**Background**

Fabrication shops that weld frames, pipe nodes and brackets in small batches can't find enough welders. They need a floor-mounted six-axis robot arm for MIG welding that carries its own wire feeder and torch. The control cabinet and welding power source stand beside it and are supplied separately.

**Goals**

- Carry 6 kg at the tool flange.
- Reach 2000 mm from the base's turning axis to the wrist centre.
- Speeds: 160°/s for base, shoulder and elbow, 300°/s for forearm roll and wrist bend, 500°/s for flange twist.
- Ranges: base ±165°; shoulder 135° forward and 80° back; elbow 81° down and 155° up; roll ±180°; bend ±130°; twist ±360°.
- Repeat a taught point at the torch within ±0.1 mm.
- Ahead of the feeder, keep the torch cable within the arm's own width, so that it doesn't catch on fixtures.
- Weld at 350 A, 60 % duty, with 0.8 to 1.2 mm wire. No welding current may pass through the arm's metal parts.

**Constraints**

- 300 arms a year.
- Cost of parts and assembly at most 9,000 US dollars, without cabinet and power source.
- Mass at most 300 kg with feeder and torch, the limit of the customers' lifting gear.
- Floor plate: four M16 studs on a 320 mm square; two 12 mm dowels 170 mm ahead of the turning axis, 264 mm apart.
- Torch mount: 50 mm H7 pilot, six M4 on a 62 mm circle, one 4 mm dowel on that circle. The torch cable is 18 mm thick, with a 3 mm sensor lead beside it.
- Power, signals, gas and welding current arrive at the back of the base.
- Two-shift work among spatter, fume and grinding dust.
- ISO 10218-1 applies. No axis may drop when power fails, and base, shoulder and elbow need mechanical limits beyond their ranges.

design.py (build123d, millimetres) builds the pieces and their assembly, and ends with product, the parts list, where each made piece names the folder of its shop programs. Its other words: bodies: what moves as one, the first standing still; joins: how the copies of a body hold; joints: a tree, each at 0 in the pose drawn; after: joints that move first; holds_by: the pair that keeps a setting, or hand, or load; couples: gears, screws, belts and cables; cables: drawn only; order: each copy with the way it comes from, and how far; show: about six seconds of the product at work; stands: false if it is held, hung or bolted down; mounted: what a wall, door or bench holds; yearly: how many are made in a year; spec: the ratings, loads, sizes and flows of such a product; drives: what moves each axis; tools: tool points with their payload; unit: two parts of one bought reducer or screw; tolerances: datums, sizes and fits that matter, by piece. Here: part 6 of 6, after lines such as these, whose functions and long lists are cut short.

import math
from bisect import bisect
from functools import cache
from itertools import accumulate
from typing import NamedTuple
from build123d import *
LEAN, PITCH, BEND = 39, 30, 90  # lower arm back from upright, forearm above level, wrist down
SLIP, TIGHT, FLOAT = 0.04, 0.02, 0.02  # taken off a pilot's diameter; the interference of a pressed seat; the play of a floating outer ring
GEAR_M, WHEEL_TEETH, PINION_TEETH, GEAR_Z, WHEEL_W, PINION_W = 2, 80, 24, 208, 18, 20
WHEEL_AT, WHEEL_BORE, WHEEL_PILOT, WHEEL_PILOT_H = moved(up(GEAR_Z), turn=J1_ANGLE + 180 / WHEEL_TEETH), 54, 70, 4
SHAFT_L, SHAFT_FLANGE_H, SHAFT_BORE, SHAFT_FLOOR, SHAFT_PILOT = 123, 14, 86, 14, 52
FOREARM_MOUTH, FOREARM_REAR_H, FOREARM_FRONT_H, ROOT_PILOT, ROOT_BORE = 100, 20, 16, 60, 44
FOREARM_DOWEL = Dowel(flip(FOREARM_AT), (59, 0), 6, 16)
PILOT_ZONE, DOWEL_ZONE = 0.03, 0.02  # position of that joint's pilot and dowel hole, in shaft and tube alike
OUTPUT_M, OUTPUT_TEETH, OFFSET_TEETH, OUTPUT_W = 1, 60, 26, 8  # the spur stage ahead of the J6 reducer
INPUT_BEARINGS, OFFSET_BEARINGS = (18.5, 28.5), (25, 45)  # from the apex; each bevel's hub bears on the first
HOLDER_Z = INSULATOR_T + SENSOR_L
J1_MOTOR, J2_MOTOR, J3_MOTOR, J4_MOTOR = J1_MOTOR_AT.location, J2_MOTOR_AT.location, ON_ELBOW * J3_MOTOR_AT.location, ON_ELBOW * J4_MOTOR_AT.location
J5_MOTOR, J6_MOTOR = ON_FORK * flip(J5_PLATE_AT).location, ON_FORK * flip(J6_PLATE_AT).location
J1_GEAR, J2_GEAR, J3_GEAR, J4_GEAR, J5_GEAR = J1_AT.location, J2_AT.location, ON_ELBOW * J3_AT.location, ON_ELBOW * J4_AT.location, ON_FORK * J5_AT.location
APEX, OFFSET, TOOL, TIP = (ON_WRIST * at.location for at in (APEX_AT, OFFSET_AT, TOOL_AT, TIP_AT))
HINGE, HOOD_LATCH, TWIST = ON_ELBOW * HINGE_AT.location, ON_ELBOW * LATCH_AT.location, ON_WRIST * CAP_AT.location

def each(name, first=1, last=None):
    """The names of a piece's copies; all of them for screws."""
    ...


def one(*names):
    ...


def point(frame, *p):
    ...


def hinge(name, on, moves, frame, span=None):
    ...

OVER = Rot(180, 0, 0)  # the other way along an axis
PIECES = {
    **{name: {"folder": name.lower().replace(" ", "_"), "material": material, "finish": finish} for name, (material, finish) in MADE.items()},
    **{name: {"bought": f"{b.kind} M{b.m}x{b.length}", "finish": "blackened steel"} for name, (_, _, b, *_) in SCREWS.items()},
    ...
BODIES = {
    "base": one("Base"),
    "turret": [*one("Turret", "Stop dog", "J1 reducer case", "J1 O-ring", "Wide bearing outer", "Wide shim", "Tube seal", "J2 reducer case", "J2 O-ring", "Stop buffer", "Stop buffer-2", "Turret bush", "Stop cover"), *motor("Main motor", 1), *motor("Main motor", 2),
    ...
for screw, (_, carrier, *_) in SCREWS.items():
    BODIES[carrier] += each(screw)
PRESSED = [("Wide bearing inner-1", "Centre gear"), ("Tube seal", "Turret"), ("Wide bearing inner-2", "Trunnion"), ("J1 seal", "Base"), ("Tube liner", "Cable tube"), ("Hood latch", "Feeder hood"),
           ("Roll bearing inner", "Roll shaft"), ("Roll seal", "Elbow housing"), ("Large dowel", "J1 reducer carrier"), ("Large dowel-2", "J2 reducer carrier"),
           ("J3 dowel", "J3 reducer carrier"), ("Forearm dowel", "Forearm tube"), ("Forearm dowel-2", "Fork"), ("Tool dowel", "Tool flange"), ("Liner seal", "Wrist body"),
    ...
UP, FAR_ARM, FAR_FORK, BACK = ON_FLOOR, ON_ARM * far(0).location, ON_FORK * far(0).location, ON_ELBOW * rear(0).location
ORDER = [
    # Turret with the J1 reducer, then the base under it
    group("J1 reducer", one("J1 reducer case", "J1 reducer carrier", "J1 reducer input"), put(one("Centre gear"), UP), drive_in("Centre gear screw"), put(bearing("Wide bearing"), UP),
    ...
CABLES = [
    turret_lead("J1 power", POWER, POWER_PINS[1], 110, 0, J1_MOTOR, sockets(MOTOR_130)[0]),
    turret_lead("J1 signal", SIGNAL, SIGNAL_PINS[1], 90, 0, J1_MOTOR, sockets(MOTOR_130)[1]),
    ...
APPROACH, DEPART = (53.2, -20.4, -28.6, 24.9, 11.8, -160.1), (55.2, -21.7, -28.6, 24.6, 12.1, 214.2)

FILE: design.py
SEAM = [(51.1, -24.4, -28.5, 25.6, 16.1, -160.2), (54.7, -27.9, -27.4, 25.3, 16.9, -125.1), (56.4, -33.9, -23.3, 25.2, 17.9, -91.8), (56.1, -40.3, -17.4, 25.4, 18.6, -60.8),
        (54.1, -45.3, -11.6, 25.6, 18.6, -31.8), (51.2, -47.8, -7.4, 25.9, 18.2, -4.1), (47.9, -47.4, -6, 26.1, 17.8, 23.3), (45.1, -44.2, -7.7, 26.2, 17.7, 51.1),
        (43.2, -38.8, -12.1, 26.3, 17.6, 80.1), (43.1, -32.5, -18, 26.2, 17.2, 110.7), (44.9, -27, -23.7, 26.1, 16.6, 143.4), (48.5, -24.2, -27.6, 25.8, 16.1, 178),
        (52.6, -25.3, -28.5, 25.4, 16.3, 213.5)]


def go(pose, seconds, **words):
    return {"move": {f"J{k}": angle for k, angle in enumerate(pose, 1)} | {"swivel": -pose[5]}, "seconds": seconds, **words}


def forearm_joint(z, way, pilot):
    """The joint's face at z, the way that the dowel's hole goes in, and the pilot's diameter: pilot and hole are held in position."""
    r, skin = FOREARM_DOWEL.spot[0], [0, pilot / 2, z + 2]
    return {"datums": [[0, r, z], skin], "features": [{"at": skin, "position": PILOT_ZONE}, {"at": [r, 0, z + way * FOREARM_DOWEL.length / 4], "position": DOWEL_ZONE}]}


product = {
    "name": "Six-axis arc welding robot",
    "yearly": 300,
    "pieces": PIECES,
    "bodies": BODIES,
    "joins": [[*one(a, b), "press"] for a, b in PRESSED] + [["Feeder hood-1", copy, "weld"] for copy in one("Hood frame", "Hood frame-2", "Moving hinge leaf")]  # TIG welds
    + [[copy, "Feeder case-1", "glue"] for copy in each("Hood foot", 1, 2)],  # self-adhesive
    "joints": [  # the ranges are the controller's; J1, J2 and J3 have a buffered stop about a degree past either end
        hinge("J1", "base", "turret", UP, [-165, 165]),
        hinge("J2", "turret", "lower arm", FAR_ARM, [-135 - LEAN, 80 - LEAN]),
        hinge("J3", "lower arm", "elbow", J3_GEAR, [-81 + LEAN - PITCH, 155 + LEAN - PITCH]),
        hinge("J4", "elbow", "forearm", J4_GEAR, [-180, 180]),
        hinge("J5", "forearm", "wrist", FAR_FORK, [BEND - 130, BEND + 130]),
        hinge("J6", "wrist", "flange", TWIST, [-360, 360]),
        hinge("J1 input", "turret", "J1 input", WHEEL_AT.location), hinge("J1 rotor", "turret", "J1 rotor", J1_MOTOR),
        hinge("J2 rotor", "turret", "J2 rotor", J2_MOTOR * OVER), hinge("J3 rotor", "elbow", "J3 rotor", J3_MOTOR * OVER),
        hinge("J4 input", "elbow", "J4 input", J4_GEAR), hinge("J4 rotor", "elbow", "J4 rotor", J4_MOTOR * OVER),
        hinge("J5 input", "forearm", "J5 input", J5_GEAR * OVER), hinge("J5 rotor", "forearm", "J5 rotor", J5_MOTOR),
        hinge("J6 offset", "wrist", "J6 offset", OFFSET * Pos(0, 0, OFFSET_BEARINGS[1])), hinge("J6 input", "wrist", "J6 input", APEX * Pos(0, 0, INPUT_BEARINGS[1])),
        hinge("J6 rotor", "forearm", "J6 rotor", J6_MOTOR * OVER),
        hinge("J6 wave", "wrist", "J6 wave", TWIST),
        hinge("swivel", "flange", "swivel", TOOL * Pos(0, 0, HOLDER_Z)),  # its cable keeps it still
        hinge("hood", "elbow", "hood", HINGE * OVER, [0, 180]) | {"after": {"latch": 90}, "holds_by": one("Latch cam", "Feeder case")},
        hinge("latch", "hood", "latch", HOOD_LATCH, [0, 90]) | {"holds_by": one("Latch cam", "Hood latch")},
    ],
    "couples": [
        {"follows": "J1 input", "drive": "J1", "ratio": -36.75, "between": one("J1 reducer input", "J1 reducer carrier"), "unit": True},
        {"follows": "J1 rotor", "drive": "J1 input", "ratio": -WHEEL_TEETH / PINION_TEETH, "between": one("J1 pinion", "Centre gear")},
        {"follows": "J2 rotor", "drive": "J2", "ratio": 121, "between": one("J2 input gear", "J2 reducer carrier"), "unit": True},
        {"follows": "J3 rotor", "drive": "J3", "ratio": -126, "between": one("J3 input gear", "J3 reducer carrier"), "unit": True},
        {"follows": "J4 input", "drive": "J4", "ratio": -50, "between": one("J4 wave generator", "J4 reducer output"), "unit": True},
        {"follows": "J4 rotor", "drive": "J4 input", "between": one("J4 motor pulley", "Roll pulley"), "belt": "J4 belt-1"},
        {"follows": "J5 input", "drive": "J5", "ratio": -80, "between": one("J5 wave generator", "J5 reducer output"), "unit": True},
        {"follows": "J5 rotor", "drive": "J5 input", "between": one("J5 pulley", "J5 pulley-2"), "belt": "J5 belt-1"},
        {"follows": "J6 wave", "drive": "J6", "ratio": -30, "between": one("J6 wave generator", "J6 reducer output"), "unit": True},
        {"follows": "J6 offset", "drive": "J6 wave", "ratio": -OUTPUT_TEETH / OFFSET_TEETH, "between": one("Offset shaft", "Output gear")},
        {"follows": "J6 input", "drive": "J6 offset", "ratio": -1, "between": one("Bevel pinion", "Bevel wheel")},
        {"follows": "J6 rotor", "drive": "J6 input", "between": one("J6 motor pulley", "Twist pulley"), "belt": "J6 belt-1"},
    ],
    "drives": [  # motor torque x ratio x efficiency, or what the gearing bears where that is less
        {"joint": "J1", "by": one("Main motor stator", "Main motor rotor"), "rated": 900, "peak": 2400, "speed": 160, "brake": True},
        {"joint": "J2", "by": one("Main motor stator-2", "Main motor rotor-2"), "rated": 920, "peak": 2700, "speed": 160, "brake": True},
        {"joint": "J3", "by": one("J3 motor stator", "J3 motor rotor"), "rated": 320, "peak": 950, "speed": 160, "brake": True},
        {"joint": "J4", "by": one("J4 motor stator", "J4 motor rotor"), "rated": 39, "peak": 92, "speed": 300, "brake": True},
        {"joint": "J5", "by": one("Wrist motor stator", "Wrist motor rotor"), "rated": 22, "peak": 43, "speed": 300, "brake": True},
        {"joint": "J6", "by": one("Wrist motor stator-2", "Wrist motor rotor-2"), "rated": 12, "peak": 25, "speed": 500, "brake": True, "with": "J5"},
    ],
    "tools": [{"on": "Tool flange-1", "at": point(TOOL, 0, 0, 0), "payload_kg": 6}],
    "tolerances": {"Roll shaft": forearm_joint(SHAFT_L, -1, FOREARM_MOUTH - SLIP), "Forearm tube": forearm_joint(0, 1, FOREARM_MOUTH)},
    "cables": CABLES,
    "order": ORDER,
    "show": [go(APPROACH, 1.1), go(SEAM[0], 0.4), *[go(pose, 0.28, steady=True) for pose in SEAM[1:]], go(DEPART, 0.3), go([0] * 6, 1.1)],
    "stands": False,
    "mounted": one("Base"),
    "spec": {"grams": 242000,
             "mates": [["Base-1", "holes 320"], ["Tool flange-1", "PCD 62"]]},
}
